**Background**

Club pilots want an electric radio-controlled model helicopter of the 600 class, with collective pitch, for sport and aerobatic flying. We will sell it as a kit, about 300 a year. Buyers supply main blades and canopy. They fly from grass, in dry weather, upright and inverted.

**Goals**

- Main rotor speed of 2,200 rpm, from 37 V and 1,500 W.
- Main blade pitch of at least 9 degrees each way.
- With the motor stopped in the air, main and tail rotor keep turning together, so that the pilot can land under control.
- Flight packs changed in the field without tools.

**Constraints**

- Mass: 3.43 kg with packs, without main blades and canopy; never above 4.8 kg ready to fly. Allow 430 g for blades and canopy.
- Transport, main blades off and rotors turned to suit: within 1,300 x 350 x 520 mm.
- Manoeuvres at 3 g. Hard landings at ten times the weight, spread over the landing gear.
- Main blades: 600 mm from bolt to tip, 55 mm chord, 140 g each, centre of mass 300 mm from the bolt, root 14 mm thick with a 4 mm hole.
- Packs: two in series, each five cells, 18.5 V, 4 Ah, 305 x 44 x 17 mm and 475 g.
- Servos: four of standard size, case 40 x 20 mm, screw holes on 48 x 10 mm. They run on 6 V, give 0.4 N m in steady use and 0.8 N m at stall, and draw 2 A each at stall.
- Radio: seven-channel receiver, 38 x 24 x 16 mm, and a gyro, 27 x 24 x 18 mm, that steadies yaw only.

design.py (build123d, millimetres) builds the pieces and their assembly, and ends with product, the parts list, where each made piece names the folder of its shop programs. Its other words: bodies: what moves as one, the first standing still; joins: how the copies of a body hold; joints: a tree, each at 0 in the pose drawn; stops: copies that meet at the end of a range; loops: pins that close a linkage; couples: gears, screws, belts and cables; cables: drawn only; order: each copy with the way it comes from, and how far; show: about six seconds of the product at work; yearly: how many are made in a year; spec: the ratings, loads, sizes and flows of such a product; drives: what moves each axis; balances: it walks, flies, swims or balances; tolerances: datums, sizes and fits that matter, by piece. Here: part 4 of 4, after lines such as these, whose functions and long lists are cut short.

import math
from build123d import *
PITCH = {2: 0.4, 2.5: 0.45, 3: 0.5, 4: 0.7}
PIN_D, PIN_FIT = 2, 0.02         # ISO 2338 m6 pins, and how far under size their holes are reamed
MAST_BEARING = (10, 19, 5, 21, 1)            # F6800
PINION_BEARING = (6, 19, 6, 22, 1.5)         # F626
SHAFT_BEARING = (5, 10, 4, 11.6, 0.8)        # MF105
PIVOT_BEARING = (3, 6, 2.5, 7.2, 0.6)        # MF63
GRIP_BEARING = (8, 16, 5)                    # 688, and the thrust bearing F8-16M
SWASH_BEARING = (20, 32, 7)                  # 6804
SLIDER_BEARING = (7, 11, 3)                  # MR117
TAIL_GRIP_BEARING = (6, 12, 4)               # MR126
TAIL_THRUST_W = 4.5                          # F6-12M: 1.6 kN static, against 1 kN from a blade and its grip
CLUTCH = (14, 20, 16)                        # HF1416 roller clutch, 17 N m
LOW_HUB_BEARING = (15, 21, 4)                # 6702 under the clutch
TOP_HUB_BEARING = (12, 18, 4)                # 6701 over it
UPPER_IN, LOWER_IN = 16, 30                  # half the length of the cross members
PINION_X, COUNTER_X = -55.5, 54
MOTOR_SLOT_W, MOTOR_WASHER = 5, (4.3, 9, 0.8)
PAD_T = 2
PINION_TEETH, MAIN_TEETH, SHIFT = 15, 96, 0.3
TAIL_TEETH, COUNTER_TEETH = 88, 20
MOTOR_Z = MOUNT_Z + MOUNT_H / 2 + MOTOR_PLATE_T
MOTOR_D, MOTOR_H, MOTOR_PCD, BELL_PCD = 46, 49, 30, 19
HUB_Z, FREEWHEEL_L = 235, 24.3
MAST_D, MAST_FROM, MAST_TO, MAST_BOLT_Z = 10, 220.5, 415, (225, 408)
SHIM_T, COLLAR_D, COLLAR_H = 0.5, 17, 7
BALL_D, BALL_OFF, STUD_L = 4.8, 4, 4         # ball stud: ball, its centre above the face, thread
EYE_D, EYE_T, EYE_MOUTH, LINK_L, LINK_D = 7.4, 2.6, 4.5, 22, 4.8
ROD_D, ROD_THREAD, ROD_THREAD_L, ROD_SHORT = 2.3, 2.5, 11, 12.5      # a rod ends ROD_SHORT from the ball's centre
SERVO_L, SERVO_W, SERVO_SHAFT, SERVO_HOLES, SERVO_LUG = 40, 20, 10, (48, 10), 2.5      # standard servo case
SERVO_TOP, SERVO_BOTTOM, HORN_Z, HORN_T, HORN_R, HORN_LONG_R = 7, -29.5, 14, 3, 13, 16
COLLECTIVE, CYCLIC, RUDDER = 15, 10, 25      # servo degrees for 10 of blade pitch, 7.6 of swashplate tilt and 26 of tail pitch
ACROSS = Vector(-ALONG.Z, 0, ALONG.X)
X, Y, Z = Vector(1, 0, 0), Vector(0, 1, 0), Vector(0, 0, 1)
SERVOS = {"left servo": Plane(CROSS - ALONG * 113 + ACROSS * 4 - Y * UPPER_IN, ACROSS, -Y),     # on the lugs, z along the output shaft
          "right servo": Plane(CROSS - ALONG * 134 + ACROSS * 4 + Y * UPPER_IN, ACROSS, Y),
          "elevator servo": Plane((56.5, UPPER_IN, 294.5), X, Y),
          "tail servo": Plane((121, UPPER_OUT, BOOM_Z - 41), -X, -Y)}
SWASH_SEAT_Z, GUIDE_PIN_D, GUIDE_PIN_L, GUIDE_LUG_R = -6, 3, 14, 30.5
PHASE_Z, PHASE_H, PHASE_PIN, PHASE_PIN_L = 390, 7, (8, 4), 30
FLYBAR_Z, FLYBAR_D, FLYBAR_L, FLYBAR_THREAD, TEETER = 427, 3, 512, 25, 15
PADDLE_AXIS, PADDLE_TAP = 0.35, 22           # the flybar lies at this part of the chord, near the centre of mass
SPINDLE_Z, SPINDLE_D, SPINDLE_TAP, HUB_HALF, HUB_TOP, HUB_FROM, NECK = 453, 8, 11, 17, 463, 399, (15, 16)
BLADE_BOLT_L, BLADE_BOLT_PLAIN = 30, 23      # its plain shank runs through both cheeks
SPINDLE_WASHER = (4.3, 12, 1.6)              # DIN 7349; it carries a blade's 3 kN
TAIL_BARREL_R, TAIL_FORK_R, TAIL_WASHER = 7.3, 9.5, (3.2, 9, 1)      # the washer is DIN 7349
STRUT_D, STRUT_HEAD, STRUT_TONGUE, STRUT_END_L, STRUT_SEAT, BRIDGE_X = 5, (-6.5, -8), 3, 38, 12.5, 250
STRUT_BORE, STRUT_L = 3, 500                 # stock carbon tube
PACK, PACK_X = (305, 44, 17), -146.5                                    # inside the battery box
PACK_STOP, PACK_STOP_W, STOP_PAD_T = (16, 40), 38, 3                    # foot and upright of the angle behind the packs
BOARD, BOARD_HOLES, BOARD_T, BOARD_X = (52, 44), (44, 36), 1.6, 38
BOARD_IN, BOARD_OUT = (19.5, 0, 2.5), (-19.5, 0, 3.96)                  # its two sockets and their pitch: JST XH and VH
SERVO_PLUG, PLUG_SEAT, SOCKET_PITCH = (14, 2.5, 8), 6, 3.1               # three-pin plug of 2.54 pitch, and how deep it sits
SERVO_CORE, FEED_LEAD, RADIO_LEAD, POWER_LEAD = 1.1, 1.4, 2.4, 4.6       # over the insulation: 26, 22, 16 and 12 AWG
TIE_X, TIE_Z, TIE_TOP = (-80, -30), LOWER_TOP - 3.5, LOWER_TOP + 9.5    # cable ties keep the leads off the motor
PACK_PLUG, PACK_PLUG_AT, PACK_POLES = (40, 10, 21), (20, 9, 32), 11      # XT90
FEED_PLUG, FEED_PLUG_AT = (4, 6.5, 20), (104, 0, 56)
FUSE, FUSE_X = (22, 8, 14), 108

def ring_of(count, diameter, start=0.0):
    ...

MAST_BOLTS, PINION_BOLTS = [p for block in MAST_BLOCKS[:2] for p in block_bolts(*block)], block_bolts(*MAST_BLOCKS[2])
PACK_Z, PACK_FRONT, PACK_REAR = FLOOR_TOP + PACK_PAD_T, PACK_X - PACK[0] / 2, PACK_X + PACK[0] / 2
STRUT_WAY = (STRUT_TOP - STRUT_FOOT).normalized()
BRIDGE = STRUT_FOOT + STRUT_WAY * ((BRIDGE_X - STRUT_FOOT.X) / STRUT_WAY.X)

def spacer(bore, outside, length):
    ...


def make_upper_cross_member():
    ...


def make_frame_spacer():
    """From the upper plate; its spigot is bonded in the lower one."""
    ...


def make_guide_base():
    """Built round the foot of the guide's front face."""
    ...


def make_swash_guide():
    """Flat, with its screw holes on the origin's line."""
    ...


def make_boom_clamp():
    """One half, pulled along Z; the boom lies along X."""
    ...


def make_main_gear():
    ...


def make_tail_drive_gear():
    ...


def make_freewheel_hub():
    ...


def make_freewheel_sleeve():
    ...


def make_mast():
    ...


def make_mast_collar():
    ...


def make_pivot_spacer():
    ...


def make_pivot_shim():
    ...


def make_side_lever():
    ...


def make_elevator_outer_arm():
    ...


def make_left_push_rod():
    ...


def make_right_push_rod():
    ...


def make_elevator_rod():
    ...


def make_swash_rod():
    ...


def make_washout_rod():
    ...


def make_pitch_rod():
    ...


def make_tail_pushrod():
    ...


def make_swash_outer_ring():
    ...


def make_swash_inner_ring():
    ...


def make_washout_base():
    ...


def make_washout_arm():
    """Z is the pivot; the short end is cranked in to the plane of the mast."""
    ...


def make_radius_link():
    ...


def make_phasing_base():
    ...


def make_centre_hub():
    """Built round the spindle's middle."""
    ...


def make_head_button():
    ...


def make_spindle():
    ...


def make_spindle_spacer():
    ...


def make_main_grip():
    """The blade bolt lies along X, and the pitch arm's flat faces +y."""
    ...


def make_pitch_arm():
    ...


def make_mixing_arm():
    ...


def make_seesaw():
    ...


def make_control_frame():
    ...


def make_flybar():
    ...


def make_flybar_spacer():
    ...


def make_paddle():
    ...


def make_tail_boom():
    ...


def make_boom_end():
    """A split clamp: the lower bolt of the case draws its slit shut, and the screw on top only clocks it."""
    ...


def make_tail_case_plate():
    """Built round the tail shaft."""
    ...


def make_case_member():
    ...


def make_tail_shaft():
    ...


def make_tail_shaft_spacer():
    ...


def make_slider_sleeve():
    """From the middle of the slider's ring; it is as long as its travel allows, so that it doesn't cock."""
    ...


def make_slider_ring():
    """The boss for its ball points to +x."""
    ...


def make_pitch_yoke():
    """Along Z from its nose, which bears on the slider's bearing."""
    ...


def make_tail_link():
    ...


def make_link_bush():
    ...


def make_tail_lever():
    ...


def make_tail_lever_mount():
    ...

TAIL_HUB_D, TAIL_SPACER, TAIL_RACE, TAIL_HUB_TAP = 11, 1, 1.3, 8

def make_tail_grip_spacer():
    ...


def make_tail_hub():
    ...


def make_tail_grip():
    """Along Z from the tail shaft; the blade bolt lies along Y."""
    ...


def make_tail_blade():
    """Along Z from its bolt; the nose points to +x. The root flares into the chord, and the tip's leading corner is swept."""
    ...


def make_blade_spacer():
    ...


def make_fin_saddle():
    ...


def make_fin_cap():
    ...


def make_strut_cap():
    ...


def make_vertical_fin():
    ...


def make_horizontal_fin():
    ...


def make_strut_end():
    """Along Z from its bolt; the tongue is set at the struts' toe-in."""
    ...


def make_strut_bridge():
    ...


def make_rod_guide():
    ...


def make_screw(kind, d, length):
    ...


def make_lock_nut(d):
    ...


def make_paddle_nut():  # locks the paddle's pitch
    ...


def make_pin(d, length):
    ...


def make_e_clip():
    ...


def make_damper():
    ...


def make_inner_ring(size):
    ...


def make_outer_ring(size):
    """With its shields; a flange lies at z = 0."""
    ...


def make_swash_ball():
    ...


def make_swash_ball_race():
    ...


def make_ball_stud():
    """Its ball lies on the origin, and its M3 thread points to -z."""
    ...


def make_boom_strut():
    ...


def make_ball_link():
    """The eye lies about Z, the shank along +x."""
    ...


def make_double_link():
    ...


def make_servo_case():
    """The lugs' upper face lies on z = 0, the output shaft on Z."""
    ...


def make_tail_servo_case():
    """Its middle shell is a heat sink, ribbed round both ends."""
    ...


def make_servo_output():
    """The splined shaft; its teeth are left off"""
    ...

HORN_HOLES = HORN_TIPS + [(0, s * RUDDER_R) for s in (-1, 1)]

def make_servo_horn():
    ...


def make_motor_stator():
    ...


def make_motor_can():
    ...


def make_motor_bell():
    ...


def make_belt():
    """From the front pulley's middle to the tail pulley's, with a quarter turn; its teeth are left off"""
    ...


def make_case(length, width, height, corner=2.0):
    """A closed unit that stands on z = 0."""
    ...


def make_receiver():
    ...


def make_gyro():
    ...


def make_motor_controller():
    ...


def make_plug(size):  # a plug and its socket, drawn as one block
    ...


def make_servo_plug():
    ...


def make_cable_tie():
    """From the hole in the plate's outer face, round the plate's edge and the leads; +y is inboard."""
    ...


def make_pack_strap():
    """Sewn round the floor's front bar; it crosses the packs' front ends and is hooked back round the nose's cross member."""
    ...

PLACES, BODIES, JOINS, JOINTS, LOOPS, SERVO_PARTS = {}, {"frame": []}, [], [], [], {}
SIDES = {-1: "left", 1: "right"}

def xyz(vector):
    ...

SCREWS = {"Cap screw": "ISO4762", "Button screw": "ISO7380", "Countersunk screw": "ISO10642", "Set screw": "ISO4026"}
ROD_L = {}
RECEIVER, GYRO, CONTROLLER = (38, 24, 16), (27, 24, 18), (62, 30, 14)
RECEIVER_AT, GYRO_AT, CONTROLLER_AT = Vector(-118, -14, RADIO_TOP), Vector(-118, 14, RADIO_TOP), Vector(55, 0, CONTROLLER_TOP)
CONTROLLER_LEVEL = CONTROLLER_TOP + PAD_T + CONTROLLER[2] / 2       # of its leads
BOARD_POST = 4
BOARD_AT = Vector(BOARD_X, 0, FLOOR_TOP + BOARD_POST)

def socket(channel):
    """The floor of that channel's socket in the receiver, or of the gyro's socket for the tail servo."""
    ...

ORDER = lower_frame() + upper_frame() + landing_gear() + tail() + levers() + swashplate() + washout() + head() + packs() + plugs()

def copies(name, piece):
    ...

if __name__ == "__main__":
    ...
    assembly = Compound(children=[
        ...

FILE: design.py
        *copies("Guide base", make_guide_base()),  # Guide base
        *copies("Upper cross member", make_upper_cross_member()),  # Upper cross member
        *copies("Freewheel hub", make_freewheel_hub()),  # Freewheel hub
        *copies("Freewheel sleeve", make_freewheel_sleeve()),  # Freewheel sleeve
        *copies("Main gear", make_main_gear()),  # Main gear
        *copies("Tail drive gear", make_tail_drive_gear()),  # Tail drive gear
        *copies("Mast", make_mast()),  # Mast
        *copies("Mast collar", make_mast_collar()),  # Mast collar
        *copies("Frame spacer", make_frame_spacer()),  # Frame spacer
        *copies("Elevator outer arm", make_elevator_outer_arm()),  # Elevator outer arm
        *copies("Elevator rod", make_elevator_rod()),  # Elevator rod
        *copies("Side lever", make_side_lever()),  # Side lever
        *copies("Pivot spacer", make_pivot_spacer()),  # Pivot spacer
        *copies("Pivot shim", make_pivot_shim()),  # Pivot shim
        *copies("Left push rod", make_left_push_rod()),  # Left push rod
        *copies("Right push rod", make_right_push_rod()),  # Right push rod
        *copies("Tail boom", make_tail_boom()),  # Tail boom
        *copies("Rod guide", make_rod_guide()),  # Rod guide
        *copies("Boom end", make_boom_end()),  # Boom end
        *copies("Tail shaft", make_tail_shaft()),  # Tail shaft
        *copies("Tail shaft spacer", make_tail_shaft_spacer()),  # Tail shaft spacer
        *copies("Case member", make_case_member()),  # Case member
        *copies("Tail case plate", make_tail_case_plate()),  # Tail case plate
        *copies("Tail lever mount", make_tail_lever_mount()),  # Tail lever mount
        *copies("Slider ring", make_slider_ring()),  # Slider ring
        *copies("Slider sleeve", make_slider_sleeve()),  # Slider sleeve
        *copies("Pitch yoke", make_pitch_yoke()),  # Pitch yoke
        *copies("Tail lever", make_tail_lever()),  # Tail lever
        *copies("Tail grip", make_tail_grip()),  # Tail grip
        *copies("Tail grip spacer", make_tail_grip_spacer()),  # Tail grip spacer
        *copies("Blade spacer", make_blade_spacer()),  # Blade spacer
        *copies("Tail blade", make_tail_blade()),  # Tail blade
        *copies("Tail link", make_tail_link()),  # Tail link
        *copies("Link bush", make_link_bush()),  # Link bush
        *copies("Tail hub", make_tail_hub()),  # Tail hub
        *copies("Tail pushrod", make_tail_pushrod()),  # Tail pushrod
        *copies("Fin cap", make_fin_cap()),  # Fin cap
        *copies("Fin saddle", make_fin_saddle()),  # Fin saddle
        *copies("Vertical fin", make_vertical_fin()),  # Vertical fin
        *copies("Strut cap", make_strut_cap()),  # Strut cap
        *copies("Horizontal fin", make_horizontal_fin()),  # Horizontal fin
        *copies("Boom clamp", make_boom_clamp()),  # Boom clamp
        *copies("Strut bridge", make_strut_bridge()),  # Strut bridge
        *copies("Strut end", make_strut_end()),  # Strut end
        *copies("Swash outer ring", make_swash_outer_ring()),  # Swash outer ring
        *copies("Swash inner ring", make_swash_inner_ring()),  # Swash inner ring
        *copies("Swash guide", make_swash_guide()),  # Swash guide
        *copies("Swash rod", make_swash_rod()),  # Swash rod
        *copies("Washout base", make_washout_base()),  # Washout base
        *copies("Washout arm", make_washout_arm()),  # Washout arm
        *copies("Radius link", make_radius_link()),  # Radius link
        *copies("Phasing base", make_phasing_base()),  # Phasing base

        *copies("Seesaw", make_seesaw()),  # Seesaw
        *copies("Control frame", make_control_frame()),  # Control frame
        *copies("Flybar spacer", make_flybar_spacer()),  # Flybar spacer
        *copies("Flybar", make_flybar()),  # Flybar
        *copies("Paddle", make_paddle()),  # Paddle
        *copies("Centre hub", make_centre_hub()),  # Centre hub
        *copies("Spindle", make_spindle()),  # Spindle
        *copies("Main grip", make_main_grip()),  # Main grip
        *copies("Spindle spacer", make_spindle_spacer()),  # Spindle spacer
        *copies("Pitch arm", make_pitch_arm()),  # Pitch arm
        *copies("Mixing arm", make_mixing_arm()),  # Mixing arm
        *copies("Head button", make_head_button()),  # Head button
        *copies("Pitch rod", make_pitch_rod()),  # Pitch rod
        *copies("Washout rod", make_washout_rod()),  # Washout rod
        *copies("Board standoff", spacer(3.2, 6, BOARD_POST)),  # Board standoff
        *copies("Lock nut M3", make_lock_nut(3)),  # Lock nut M3
        *copies("Radio pad", make_case(22, 20, PAD_T)),  # Radio pad
        *copies("Stop pad", make_case(2 * PACK[2], PACK_STOP_W, STOP_PAD_T)),  # Stop pad
        *copies("Washer M4", spacer(*MOTOR_WASHER)),  # Washer M4
        *copies("Receiver", make_receiver()),  # Receiver
        *copies("Gyro", make_gyro()),  # Gyro
        *copies("Motor controller", make_motor_controller()),  # Motor controller
        *copies("Motor stator", make_motor_stator()),  # Motor stator
        *copies("Motor can", make_motor_can()),  # Motor can
        *copies("Motor bell", make_motor_bell()),  # Motor bell
        *copies("Shaft bearing outer ring", make_outer_ring(SHAFT_BEARING)),  # Shaft bearing outer ring
        *copies("Shaft bearing inner ring", make_inner_ring(SHAFT_BEARING)),  # Shaft bearing inner ring
        *copies("Servo case", make_servo_case()),  # Servo case
        *copies("Tail servo case", make_tail_servo_case()),  # Tail servo case
        *copies("Servo output", make_servo_output()),  # Servo output
        *copies("Servo horn", make_servo_horn()),  # Servo horn
        *copies("Ball stud", make_ball_stud()),  # Ball stud
        *copies("Mast bearing outer ring", make_outer_ring(MAST_BEARING)),  # Mast bearing outer ring
        *copies("Mast bearing inner ring", make_inner_ring(MAST_BEARING)),  # Mast bearing inner ring
        *copies("Pinion bearing outer ring", make_outer_ring(PINION_BEARING)),  # Pinion bearing outer ring
        *copies("Pinion bearing inner ring", make_inner_ring(PINION_BEARING)),  # Pinion bearing inner ring
        *copies("Lock pin 2x8", make_pin(PIN_D, 8)),  # Lock pin 2x8
        *copies("E-clip", make_e_clip()),  # E-clip
        *copies("Roller clutch", spacer(*CLUTCH)),  # Roller clutch
        *copies("Lower hub bearing outer ring", make_outer_ring(LOW_HUB_BEARING)),  # Lower hub bearing outer ring
        *copies("Lower hub bearing inner ring", make_inner_ring(LOW_HUB_BEARING)),  # Lower hub bearing inner ring
        *copies("Upper hub bearing outer ring", make_outer_ring(TOP_HUB_BEARING)),  # Upper hub bearing outer ring
        *copies("Upper hub bearing inner ring", make_inner_ring(TOP_HUB_BEARING)),  # Upper hub bearing inner ring
        *copies("Mast shim", spacer(MAST_D, 16, SHIM_T)),  # Mast shim
        *copies("Ball link", make_ball_link()),  # Ball link
        *copies("Pivot bearing outer ring", make_outer_ring(PIVOT_BEARING)),  # Pivot bearing outer ring
        *copies("Pivot bearing inner ring", make_inner_ring(PIVOT_BEARING)),  # Pivot bearing inner ring
        *copies("Slider bearing outer ring", make_outer_ring(SLIDER_BEARING)),  # Slider bearing outer ring
        *copies("Slider bearing inner ring", make_inner_ring(SLIDER_BEARING)),  # Slider bearing inner ring
        *copies("Tail grip bearing outer ring", make_outer_ring(TAIL_GRIP_BEARING)),  # Tail grip bearing outer ring
        *copies("Tail grip bearing inner ring", make_inner_ring(TAIL_GRIP_BEARING)),  # Tail grip bearing inner ring
        *copies("Tail thrust bearing seat race", spacer(6.2, 11.9, TAIL_RACE)),  # Tail thrust bearing seat race
        *copies("Tail thrust bearing cage and race", spacer(TAIL_GRIP_BEARING[0], 11.7, TAIL_THRUST_W - TAIL_RACE)),  # Tail thrust bearing cage and race
        *copies("Tail hub washer", spacer(*TAIL_WASHER)),  # Tail hub washer
        *copies("Boom strut", make_boom_strut()),  # Boom strut
        *copies("Belt", make_belt()),  # Belt
        *copies("Swash bearing outer ring", make_outer_ring(SWASH_BEARING)),  # Swash bearing outer ring
        *copies("Swash bearing inner ring", make_inner_ring(SWASH_BEARING)),  # Swash bearing inner ring
        *copies("Swash ball race", make_swash_ball_race()),  # Swash ball race
        *copies("Guide pin", make_pin(GUIDE_PIN_D, GUIDE_PIN_L)),  # Guide pin
        *copies("Swash ball", make_swash_ball()),  # Swash ball
        *copies("Phasing pin", make_pin(PIN_D, PHASE_PIN_L)),  # Phasing pin
        *copies("Paddle nut", make_paddle_nut()),  # Paddle nut
        *copies("Grip bearing outer ring", make_outer_ring(GRIP_BEARING)),  # Grip bearing outer ring
        *copies("Grip bearing inner ring", make_inner_ring(GRIP_BEARING)),  # Grip bearing inner ring
        *copies("Thrust bearing seat race", spacer(8.2, 15.9, 1.5)),  # Thrust bearing seat race
        *copies("Thrust bearing cage and race", spacer(SPINDLE_D, 15.7, GRIP_BEARING[2] - 1.5)),  # Thrust bearing cage and race
        *copies("Damper", make_damper()),  # Damper
        *copies("Spindle washer", spacer(*SPINDLE_WASHER)),  # Spindle washer
        *copies("Blade bolt", make_screw("ISO4762", 4, BLADE_BOLT_L)),  # Blade bolt
        *copies("Lock nut M4", make_lock_nut(4)),  # Lock nut M4
        *copies("Double link", make_double_link()),  # Double link
        *copies("Flight pack", make_case(*PACK, 3)),  # Flight pack
        *copies("Pack strap", make_pack_strap()),  # Pack strap
        *copies("Servo plug", make_servo_plug()),  # Servo plug
        *copies("Cable tie", make_cable_tie()),  # Cable tie
        *copies("Pack plug", make_plug(PACK_PLUG)),  # Pack plug
        *copies("Regulator plug", make_plug(FEED_PLUG)),  # Regulator plug
        *copies("Fuse holder", make_plug(FUSE)),  # Fuse holder
        *copies("Button screw M3x6", make_screw("ISO7380", 3, 6)),  # Button screw M3x6
        *copies("Button screw M3x8", make_screw("ISO7380", 3, 8)),  # Button screw M3x8
        *copies("Cap screw M2.5x4", make_screw("ISO4762", 2.5, 4)),  # Cap screw M2.5x4
        *copies("Cap screw M2.5x6", make_screw("ISO4762", 2.5, 6)),  # Cap screw M2.5x6
        *copies("Cap screw M2.5x8", make_screw("ISO4762", 2.5, 8)),  # Cap screw M2.5x8
        *copies("Cap screw M2x6", make_screw("ISO4762", 2, 6)),  # Cap screw M2x6
        *copies("Cap screw M3x10", make_screw("ISO4762", 3, 10)),  # Cap screw M3x10
        *copies("Cap screw M3x12", make_screw("ISO4762", 3, 12)),  # Cap screw M3x12
        *copies("Cap screw M3x14", make_screw("ISO4762", 3, 14)),  # Cap screw M3x14
        *copies("Cap screw M3x16", make_screw("ISO4762", 3, 16)),  # Cap screw M3x16
        *copies("Cap screw M3x20", make_screw("ISO4762", 3, 20)),  # Cap screw M3x20
        *copies("Cap screw M3x22", make_screw("ISO4762", 3, 22)),  # Cap screw M3x22
        *copies("Cap screw M3x35", make_screw("ISO4762", 3, 35)),  # Cap screw M3x35
        *copies("Cap screw M3x45", make_screw("ISO4762", 3, 45)),  # Cap screw M3x45
        *copies("Cap screw M3x6", make_screw("ISO4762", 3, 6)),  # Cap screw M3x6
        *copies("Cap screw M3x8", make_screw("ISO4762", 3, 8)),  # Cap screw M3x8
        *copies("Cap screw M4x10", make_screw("ISO4762", 4, 10)),  # Cap screw M4x10
        *copies("Cap screw M4x8", make_screw("ISO4762", 4, 8)),  # Cap screw M4x8
        *copies("Countersunk screw M3x6", make_screw("ISO10642", 3, 6)),  # Countersunk screw M3x6
        *copies("Countersunk screw M3x8", make_screw("ISO10642", 3, 8)),  # Countersunk screw M3x8
        *copies("Set screw M3x4", make_screw("ISO4026", 3, 4)),  # Set screw M3x4
        *copies("Set screw M3x5", make_screw("ISO4026", 3, 5)),  # Set screw M3x5
        *copies("Set screw M3x6", make_screw("ISO4026", 3, 6)),  # Set screw M3x6
    ])

# ================================================================ the product
ALU, ALU_7075, LAMINATE, ACETAL, NYLON, FILLED = "aluminium 6061-T6", "aluminium 7075-T6", "phenolic laminate", "acetal (POM)", "PA6", "PA6-GF30"
SHAFTING, STAINLESS, WIRE, BRASS = "alloy steel 42CrMo4", "stainless steel 303", "stainless steel 304", "brass C360"
BLUE, BLACK, SILVER, CARBON = "#1d47b5 anodised aluminium", "#141418 anodised aluminium", "aluminium", "#17171a plastic"
BLACK_PLASTIC, WHITE_PLASTIC = "black plastic", "white plastic"
FAMILIES = [
    (LAMINATE, CARBON, ["Upper side plate", "Left upper side plate", "Lower side plate", "Radio tray", "Gyro plate", "Controller tray", "Battery floor", "Motor plate",
                        "Swash guide", "Tail case plate"]),
    ("foam", BLACK_PLASTIC, ["Pack pad", "Side pad", "Roof pad"]),
    ("ASA", WHITE_PLASTIC, ["Vertical fin", "Horizontal fin"]),
    (ACETAL, WHITE_PLASTIC, ["Main gear", "Tail drive gear"]),
    (ACETAL, BLACK_PLASTIC, ["Radius link", "Tail link"]),
    (NYLON, BLACK_PLASTIC, ["Skid plug", "Counter gear", "Rod guide", "Strut bridge"]),
    (FILLED, BLACK_PLASTIC, ["Landing strut", "Boom clamp", "Paddle"]),
    (FILLED, WHITE_PLASTIC, ["Tail blade"]),
    ("silicone", "#2a3fc4 plastic", ["Skid stop"]),
    (ALU, BLUE, ["Finishing washer", "Bearing block", "Countershaft block", "Guide base", "Side lever", "Elevator inner arm", "Elevator outer arm", "Washout base", "Phasing base",
                 "Tail boom", "Slider ring", "Tail lever", "Fin saddle", "Fin cap", "Strut cap", "Strut end"]),
    (ALU, BLACK, ["Upper cross member", "Lower cross member", "Half-round member", "Frame spacer", "Frame post", "Post bar", "Frame angle", "Left frame angle", "Motor mount",
                  "Servo nut plate", "Skid", "Strut spacer", "Swash inner ring", "Head button", "Pitch arm", "Mixing arm", "Seesaw", "Control frame", "Boom end", "Case member",
                  "Tail lever mount", "Pitch yoke", "Blade spacer", "Pack stop"]),
    (ALU, SILVER, ["Canopy post", "Mast collar", "Pulley", "Swash outer ring", "Washout arm", "Flybar spacer", "Tail shaft spacer", "Cross shaft spacer"]),
    (ALU_7075, BLACK, ["Centre hub", "Main grip"]),
    (ALU_7075, SILVER, ["Freewheel hub"]),
    (ALU_7075, BLUE, ["Tail grip"]),
    (SHAFTING, "blackened steel", ["Mast", "Spindle", "Countershaft", "Tail shaft", "Cross shaft", "Extension shaft", "Pinion"]),
    ("case-hardening steel 16MnCr5", "blackened steel", ["Freewheel sleeve"]),
    ("stainless steel 420", "stainless steel", ["Tail hub"]),
    (WIRE, "stainless steel", ["Left push rod", "Right push rod", "Elevator rod", "Swash rod", "Washout rod", "Pitch rod", "Tail pushrod"]),
    ("stainless spring steel 301", "stainless steel", ["Flybar"]),
    (BRASS, "brass", ["Pivot spacer", "Pivot shim", "Spindle spacer", "Tail grip spacer", "Slider sleeve", "Link bush"]),
]
MADE = {name: {"folder": name.lower().replace(" ", "_").replace("-", "_"), "material": material, "finish": finish} for material, finish, names in FAMILIES for name in names}


def thread(male, d, start, end):
    return {"male": male, "d": d, "pitch": PITCH[d], "from": xyz(start), "to": xyz(end)}


for rod_name, rod_length in ROD_L.items():
    MADE[rod_name]["threads"] = [thread(True, ROD_THREAD, Z * s * (rod_length / 2 - ROD_THREAD_L), Z * s * rod_length / 2) for s in SIDES]
MADE["Flybar"]["threads"] = [thread(True, FLYBAR_D, Z * s * (FLYBAR_L / 2 - FLYBAR_THREAD), Z * s * FLYBAR_L / 2) for s in SIDES]
MADE["Paddle"]["threads"] = [thread(False, FLYBAR_D, (0, 0, 0), Z * PADDLE_TAP)]

BEARINGS = {"Mast bearing": "flanged ball bearing F6800ZZ 10x19x5", "Pinion bearing": "flanged ball bearing F626ZZ 6x19x6", "Shaft bearing": "flanged ball bearing MF105ZZ 5x10x4",
            "Pivot bearing": "flanged ball bearing MF63ZZ 3x6x2.5", "Grip bearing": "BEARING 688", "Swash bearing": "BEARING 6804",
            "Slider bearing": "ball bearing MR117ZZ 7x11x3", "Tail grip bearing": "ball bearing MR126ZZ 6x12x4",
            "Lower hub bearing": "ball bearing 6702ZZ 15x21x4", "Upper hub bearing": "ball bearing 6701ZZ 12x18x4"}
STEEL = {"material": "bearing steel 100Cr6", "finish": "steel"}
MOTOR = "brushless outrunner motor 410 rpm/V, 37 V 40 A 1500 W, sensorless"
SERVO = "standard digital servo 6 V, 0.8 N m, with potentiometer"
BALL_JOINT = "ball joint 4.8 mm: acetal link on an M3 ball stud"
BOUGHT = {
    **{name: {"bought": f"{SCREWS[name.rpartition(' ')[0]]} {name.rpartition(' ')[2]}"} for name in PLACES if name.rpartition(" ")[0] in SCREWS},
    **{f"{kind} {ring} ring": {"bought": sold_as, **STEEL} for kind, sold_as in BEARINGS.items() for ring in ("inner", "outer")},
    "Lock nut M3": {"bought": "ISO10511 M3"}, "Lock nut M4": {"bought": "ISO10511 M4"}, "Washer M4": {"bought": "ISO7089 M4"}, "Paddle nut": {"bought": "ISO4032 M3"},
    "Spindle washer": {"bought": "heavy washer DIN 7349 4.3x12x1.6", "material": "steel C45", "finish": "steel"},
    "Tail hub washer": {"bought": "heavy washer DIN 7349 3.2x9x1", "material": "steel C45", "finish": "steel"},
    "Blade bolt": {"bought": f"shouldered socket-head blade bolt M4x{BLADE_BOLT_L}, class 12.9, plain for {BLADE_BOLT_PLAIN}", "material": SHAFTING, "finish": "blackened steel",
                   "threads": [thread(True, 4, Z * -BLADE_BOLT_PLAIN, Z * -BLADE_BOLT_L)]},
    "Boom strut": {"bought": f"pultruded carbon-fibre tube {STRUT_D}x{STRUT_BORE}x{STRUT_L}", "finish": CARBON, "grams": 10},
    "Lock pin 2x8": {"bought": "ISO2338 2x8"}, "Guide pin": {"bought": f"ISO2338 {GUIDE_PIN_D}x{GUIDE_PIN_L}"}, "Phasing pin": {"bought": f"ISO2338 {PIN_D}x{PHASE_PIN_L}"},
    "E-clip": {"bought": "DIN6799 4"}, "Damper": {"bought": "ORING 8x2"}, "Mast shim": {"bought": "shim ring DIN 988 10x16x0.5", **STEEL},
    "Roller clutch": {"bought": "drawn cup roller clutch HF1416 14x20x16", "grams": 13, **STEEL},
    "Thrust bearing seat race": {"bought": "thrust ball bearing F8-16M 8x16x5", **STEEL}, "Thrust bearing cage and race": {"bought": "thrust ball bearing F8-16M 8x16x5", **STEEL},
    **{f"Tail thrust bearing {part}": {"bought": "thrust ball bearing F6-12M 6x12x4.5", **STEEL} for part in ("seat race", "cage and race")},
    "Swash ball": {"bought": "spherical plain bearing GE10C 10x19x9", **STEEL}, "Swash ball race": {"bought": "spherical plain bearing GE10C 10x19x9", **STEEL},
    "Ball stud": {"bought": BALL_JOINT, "material": STAINLESS, "finish": "stainless steel", "threads": [thread(True, 3, Z * -BALL_OFF, Z * -(BALL_OFF + STUD_L))]},
    "Ball link": {"bought": BALL_JOINT, "material": ACETAL, "finish": BLACK_PLASTIC, "threads": [thread(False, ROD_THREAD, X * LINK_L, X * (ROD_SHORT - 1.5))]},
    "Double link": {"bought": BALL_JOINT, "material": ACETAL, "finish": BLACK_PLASTIC},
    "Motor stator": {"bought": MOTOR, "finish": BLACK, "grams": 235, "threads": [thread(False, 4, (x, y, 0), (x, y, 7)) for x, y in ring_of(4, MOTOR_PCD, 45)]},
    "Motor can": {"bought": MOTOR, "finish": "#3a3a42 steel", "grams": 125},
    "Motor bell": {"bought": MOTOR, "finish": BLACK, "grams": 40, "threads": [thread(False, 3, (x, y, MOTOR_H), (x, y, MOTOR_H - 7)) for x, y in ring_of(4, BELL_PCD, 45)]},
    **{name: {"bought": SERVO, "finish": BLACK_PLASTIC, "grams": 46} for name in ("Servo case", "Tail servo case")},
    "Servo output": {"bought": SERVO, "finish": "brass", "grams": 3, "threads": [thread(False, 3, Z * (HORN_Z + 1), Z * (HORN_Z - 5))]},
    "Servo horn": {"bought": "aluminium cross servo horn, 25 splines, tapped M3", "material": ALU, "finish": BLACK,
                   "threads": [thread(False, 3, (x, y, HORN_Z), (x, y, HORN_Z + HORN_T)) for x, y in HORN_HOLES]},
    "Belt": {"bought": "toothed belt HTD 1554-3M-6, 3 mm pitch", "material": "rubber", "finish": "black rubber"},      # 518 teeth, made to order
    "Flight pack": {"bought": "lithium-polymer battery pack 5S 18.5 V 4 Ah, with balancer lead", "finish": "#1c1c20 plastic", "grams": 475},
    "Motor controller": {"bought": "brushless motor controller 44 V 77 A, sensorless, with speed governor, low-voltage and over-current protection", "finish": "#1a2250 plastic", "grams": 60},
    "Receiver": {"bought": "7-channel radio receiver 6 V, with a 10 A servo bus and its own supply lead", "finish": "#2a2a2e plastic", "grams": 18},
    "Gyro": {"bought": "heading-hold gyro 6 V", "finish": "#2a2a2e plastic", "grams": 20},
    "Radio pad": {"bought": "double-sided foam tape 2 mm", "material": "foam", "finish": BLACK_PLASTIC},
    "Stop pad": {"bought": "self-adhesive foam pad 3 mm", "material": "foam", "finish": BLACK_PLASTIC},
    "Pack strap": {"bought": "hook-and-loop strap 20 mm", "material": "fabric", "finish": BLACK_PLASTIC},
    "Cable tie": {"bought": "cable tie 2.5 mm", "material": NYLON, "finish": BLACK_PLASTIC},
    "Servo plug": {"bought": "three-pin servo plug, 2.54 mm, keyed", "material": NYLON, "finish": BLACK_PLASTIC},
    "Pack plug": {"bought": "XT90-S anti-spark plug and socket, two poles, 90 A, keyed", "finish": "#b0242c plastic", "grams": 15},
    "Fuse holder": {"bought": "in-line fuse holder with a mini blade fuse 3 A 58 V", "finish": BLACK_PLASTIC, "grams": 4},
    "Regulator plug": {"bought": "JST RCY plug and socket, two poles, 3 A, keyed", "finish": "#b0242c plastic", "grams": 1},
    "Board standoff": {"bought": "nylon spacer 3.2x6x4", "material": NYLON, "finish": BLACK_PLASTIC},
}
MADE["Regulator board"] = {"folder": "regulator_board", "material": "FR4"}
RED_WIRE, BLACK_WIRE, SIGNAL_WIRE = "#b0242c rubber", "black rubber", "#c8c8c8 rubber"


def course(start, leaves, points, end, arrives):
    """The points of a lead with its way at each, which halves the turn there."""
    run = [Vector(p) for p in (start, *points, end)]
    ways = [leaves, *((b - p).normalized() + (p - a).normalized() for a, p, b in zip(run, run[1:], run[2:])), arrives]
    return [(p, Vector(way).normalized()) for p, way in zip(run, ways)]


def core(d, finish, stations):
    return {"d": d, "finish": finish, "through": [["frame", xyz(p), xyz(way)] for p, way in stations]}


def cable(d, finish, *route):
    return core(d, finish, course(*route))


def ribbon(*route):
    """A flat servo lead of three cores: ground, 6 V and signal. It stands on edge at its plug."""
    stations, across = [], Z
    for p, way in course(*route)[::-1]:
        across = (across - way * across.dot(way)).normalized()
        stations.insert(0, (p, way, across))
    return [core(SERVO_CORE, finish, [(p + across * k * SERVO_CORE, way) for p, way, across in stations]) for k, finish in enumerate((BLACK_WIRE, RED_WIRE, SIGNAL_WIRE), -1)]


def to_receiver(channel, start, leaves, points):
    return ribbon(start, leaves, points, socket(channel) - X * SERVO_PLUG[0], X)


def servo_lead(name, along):
    return SERVOS[name].from_local_coords((along, 0, SERVO_BOTTOM + 4))


def board_pad(socket_, pole):
    x, y, pitch = socket_
    return BOARD_AT + Vector(x, y + pole * pitch / 2, BOARD_T)


def power_leads():
    leads, back, level, pin = [], CONTROLLER_AT.X + CONTROLLER[0] / 2, CONTROLLER_LEVEL, PACK_POLES / 2
    for k, s in enumerate(SIDES):
        plug, pack = Vector(PACK_PLUG_AT[0], s * PACK_PLUG_AT[1], PACK_PLUG_AT[2]), PACK_Z + (k + 0.5) * PACK[2]
        # A pack's leads drop out of the box ahead of the first cross member, so that they and their plug come out with it.
        for pole in (1, -1):      # the right plug lies the other way up, so that the lower pins link the left pack's minus to the right pack's plus
            z, y, finish = pack + pole * 2.6, s * (23.5 + pole * 2.5), RED_WIRE if pole == -s else BLACK_WIRE
            leads.append(cable(POWER_LEAD, finish, (PACK_FRONT + 7, s * PACK[1] / 2, z), (1, s * 0.5, 0), [(-272 + pole, s * 26, z - 2), (-247 + pole * 3, s * 26, (z + 86) / 2),
                               (-222, y, 86 + pole * 1.5), (-160, y, 85), (-77, y, 85), (-52, y - s * 2, 72), (-27, s * 13 + pole * s * 2, 41 + pole * 6),
                               plug + Vector(-24, 0, pole * pin)], plug + Z * pole * pin, X))
        finish = RED_WIRE if s < 0 else BLACK_WIRE
        leads.append(cable(POWER_LEAD, finish, plug + Z * pin, X, [plug + Vector(22, 0, pin), (56, s * 13, 52), (36, s * 23, 73), (29, s * 26.5, 100), (38, s * 25, 132),
                           (72, s * 14, 149), (102, s * 9, 157), (116, s * 9, 173), (102, s * 9, 188)], (back, s * 9, level), -X))
        feed = Vector(FEED_PLUG_AT) + Y * s * 1.3
        down = [(90, s * 2, 135), (92, s * 2, 95), feed + Z * 12]
        if s < 0:
            leads.append(cable(FEED_LEAD, finish, (back, -2, level), X, [], (FUSE_X - FUSE[0] / 2, -2, level), X))
            leads.append(cable(FEED_LEAD, finish, (FUSE_X + FUSE[0] / 2, -2, level), X, [(127, -2, 181), (112, -2, 160), *down], feed, -Z))
        else:
            leads.append(cable(FEED_LEAD, finish, (back, 2, level), X, [(93, 2, 181), *down], feed, -Z))
        leads.append(cable(FEED_LEAD, finish, feed, -Z, [feed - Z * 11, (98, s * 1.3, 39), (92, s * 1.3, 50), (84, s * 1.3, 100), (72, s * 1.3, 124), (62, s * 1.3, 123)],
                           board_pad(BOARD_IN, s), -Z))
    link = Vector(PACK_PLUG_AT) - Z * pin
    other = link - Y * 2 * link.Y
    leads.append(cable(POWER_LEAD, RED_WIRE, link, X, [link + Vector(22, 0, 0), link + Vector(42, 5, -1), (link.X + 56, 0, link.Z - 2), other + Vector(42, -5, -1),
                       other + Vector(22, 0, 0)], other, -X))
    for k in (-1, 0, 1):
        leads.append(cable(POWER_LEAD, BLACK_WIRE, (PINION_X + math.sqrt(21 ** 2 - (5 * k) ** 2), 5 * k, MOTOR_Z + 4), X, [(-15, 6 * k, 180 + k), (5, 6 * k, 189 + 2 * k)],
                           (CONTROLLER_AT.X - CONTROLLER[0] / 2, 6 * k, level), X))
    return leads


def radio_leads():
    gyro_front, bottom = GYRO_AT + Vector(-GYRO[0] / 2, 0, PAD_T + GYRO[2] / 2), -SERVO_SHAFT - SERVO_L / 2
    tied = lambda s, z: [(x, s * (LOWER_IN - 0.5), z) for x in (TIE_X[1] + 8, *TIE_X[::-1])]
    along_left = lambda z: [*tied(-1, z), (-130, 0.5 - LOWER_IN, z)]
    outputs = [cable(RADIO_LEAD, RED_WIRE if s < 0 else BLACK_WIRE, board_pad(BOARD_OUT, s), Z, [(18, s * 2 - 2, 125), (12 + s, s * 2 - 17, 156), (-3 + s, -27, 176 + s),
                     *tied(-1, 179.5 + s * 1.2), (-90, -26, 182 + s * 1.2)], RECEIVER_AT + Vector(RECEIVER[0] / 2, -8, PAD_T + 6 + s * 1.2), (-1, 0.3, 0)) for s in SIDES]
    return [*outputs,
            *to_receiver("throttle", (CONTROLLER_AT.X - CONTROLLER[0] / 2, -11.5, 187), -X, [(0, -25, 185), *along_left(183.7), (-152, -30, 191), (-159, -23, 190)]),
            *to_receiver("elevator", SERVOS["elevator servo"].from_local_coords((-22, -5, SERVO_BOTTOM)), -Y,
                         [(27, -23, 299), (-9, -24.5, 295), (-50, -25, 273), (-90, -25.5, 249), (-128, -25, 224), (-149, -21, 206), (-159, -18, 193), (-154, -17.2, 186.6)]),
            *to_receiver("left", servo_lead("left servo", bottom), -ACROSS, [(-114, 7, 222), (-135, -6, 211), (-150, -13, 204), (-153, -14, 193)]),
            *to_receiver("right", servo_lead("right servo", SERVO_L / 2 - SERVO_SHAFT), ACROSS, [(-148, -9, 277), (-154, -9, 268), (-153, -11, 240), (-153, -11.5, 215), (-153, -11.5, 195)]),
            *to_receiver("rudder", gyro_front - Y * 4, -X, [(-146, 8, 188), (-153, -1, 186)]),
            *to_receiver("gain", gyro_front + Y * 4, -X, [(-146, 15, 190), (-153, 3, 190)]),
            *ribbon(servo_lead("tail servo", bottom), X, [(168, 38, 230), (160, 26, 214), (110, 16, 204), (60, 22, 202), (5, 27, 188), *tied(1, 182.2), (-89, 22, 185)],
                  socket("tail") + X * SERVO_PLUG[0], -X),
            cable(0.8, "grey plastic", RECEIVER_AT + Vector(RECEIVER[0] / 2, -9, PAD_T + 12), X, [*tied(-1, 185.9)[::-1], (10, -23, 196), (60, -18, 200), (115, -14, 199), (200, 0, 169)],
                  (BRIDGE.X, 0, BRIDGE.Z), (STRUT_WAY.X, 0, STRUT_WAY.Z))]


def stick(collective=0, elevator=0, aileron=0, rudder=0, rotor=0, teeter=0):
    """The servos' angles for these stick positions, mixed for a 120 degree swashplate."""
    side_share = round(aileron * math.sin(math.radians(60)), 1)
    return {"left servo": collective - elevator / 2 + side_share, "right servo": -(collective - elevator / 2 - side_share), "elevator servo": collective + elevator,
            "tail servo": rudder, "main rotor": rotor, "teeter": teeter}


product = {
    "name": "RC model helicopter, electric, 600 class",
    "yearly": 300,
    "pieces": {**MADE, **BOUGHT},
    "bodies": BODIES,
    "joins": JOINS,
    "joints": JOINTS,
    "loops": LOOPS,
    "stops": [{"joint": "teeter", "at": s * TEETER, "between": ["Flybar-1", "Centre hub-1"]} for s in SIDES],
    # The tail's gears and its quarter-turned belt carry only the tail rotor's torque, about 0.4 N m at full rudder.
    "couples": [{"follows": "motor", "drive": "main rotor", "ratio": -MAIN_TEETH / PINION_TEETH, "between": ["Pinion-1", "Main gear-1"]},
                {"follows": "countershaft", "drive": "main rotor", "ratio": -TAIL_TEETH / COUNTER_TEETH, "between": ["Counter gear-1", "Tail drive gear-1"]},
                {"follows": "tail rotor", "drive": "countershaft", "ratio": -1, "between": ["Pulley-2", "Pulley-1"], "belt": "Belt-1"}],
    # The main rotor's figures are the motor's 0.93 N m at 40 A and 1.8 at 77 A, and its governed 14,080 rpm, through the 15:96 gears.
    "drives": [{"joint": "main rotor", "by": ["Motor stator-1", "Motor can-1"], "rated": 6, "peak": 11.5, "speed": 13200},
               *({"joint": name, "by": parts, "rated": 0.4, "peak": 0.8, "speed": 400} for name, parts in SERVO_PARTS.items())],
    "balances": True,
    # 37 V, 40 A (77 A peak): two 5-cell packs in series by the Y-lead with its 90 A plugs, to the motor controller; three phase leads to the sensorless motor; all 12 AWG.
    # 37 V, 1.5 A peak: from the controller's input through the 3 A fuse at the tap and the red JST plug to J1 of the regulator board.
    # 6 V, 8 A: from J2 of the regulator by 16 AWG to the receiver's bus, and on through its sockets to the gyro and the four servos, 2 A each at stall,
    # each with its own driver and potentiometer.
    # Signals: receiver to throttle, three swashplate servos, and the gyro's rudder and gain inputs; gyro to tail servo. The aerial ends in the struts' bridge.
    # There is no brake or stop button: throttle hold and the receiver's failsafe stop the motor, and the pack plugs cut the supply.
    # The packs have no protection circuit of their own: the controller cuts off at low voltage and over-current, and they are charged outside.
    "cables": power_leads() + radio_leads(),
    "order": ORDER,
    "tolerances": {"Freewheel hub": {"features": [{"at": [0, 0, FREEWHEEL_L / 2], "size": [-0.01, 0.01]}]}},
    "show": [{"move": stick(collective=COLLECTIVE, rudder=20), "seconds": 1},
             {"move": stick(collective=-COLLECTIVE, rudder=-20, rotor=90), "seconds": 1.5},
             {"move": stick(elevator=CYCLIC, rotor=225, teeter=5), "seconds": 1.2, "steady": True},
             {"move": stick(aileron=CYCLIC, rudder=20, rotor=360, teeter=-5), "seconds": 1.3, "steady": True}],
    "spec": {"size": [1130, None, 470], "volts": 37, "watts": 1500, "rpm": 2200,
             "grams": 3430},
}
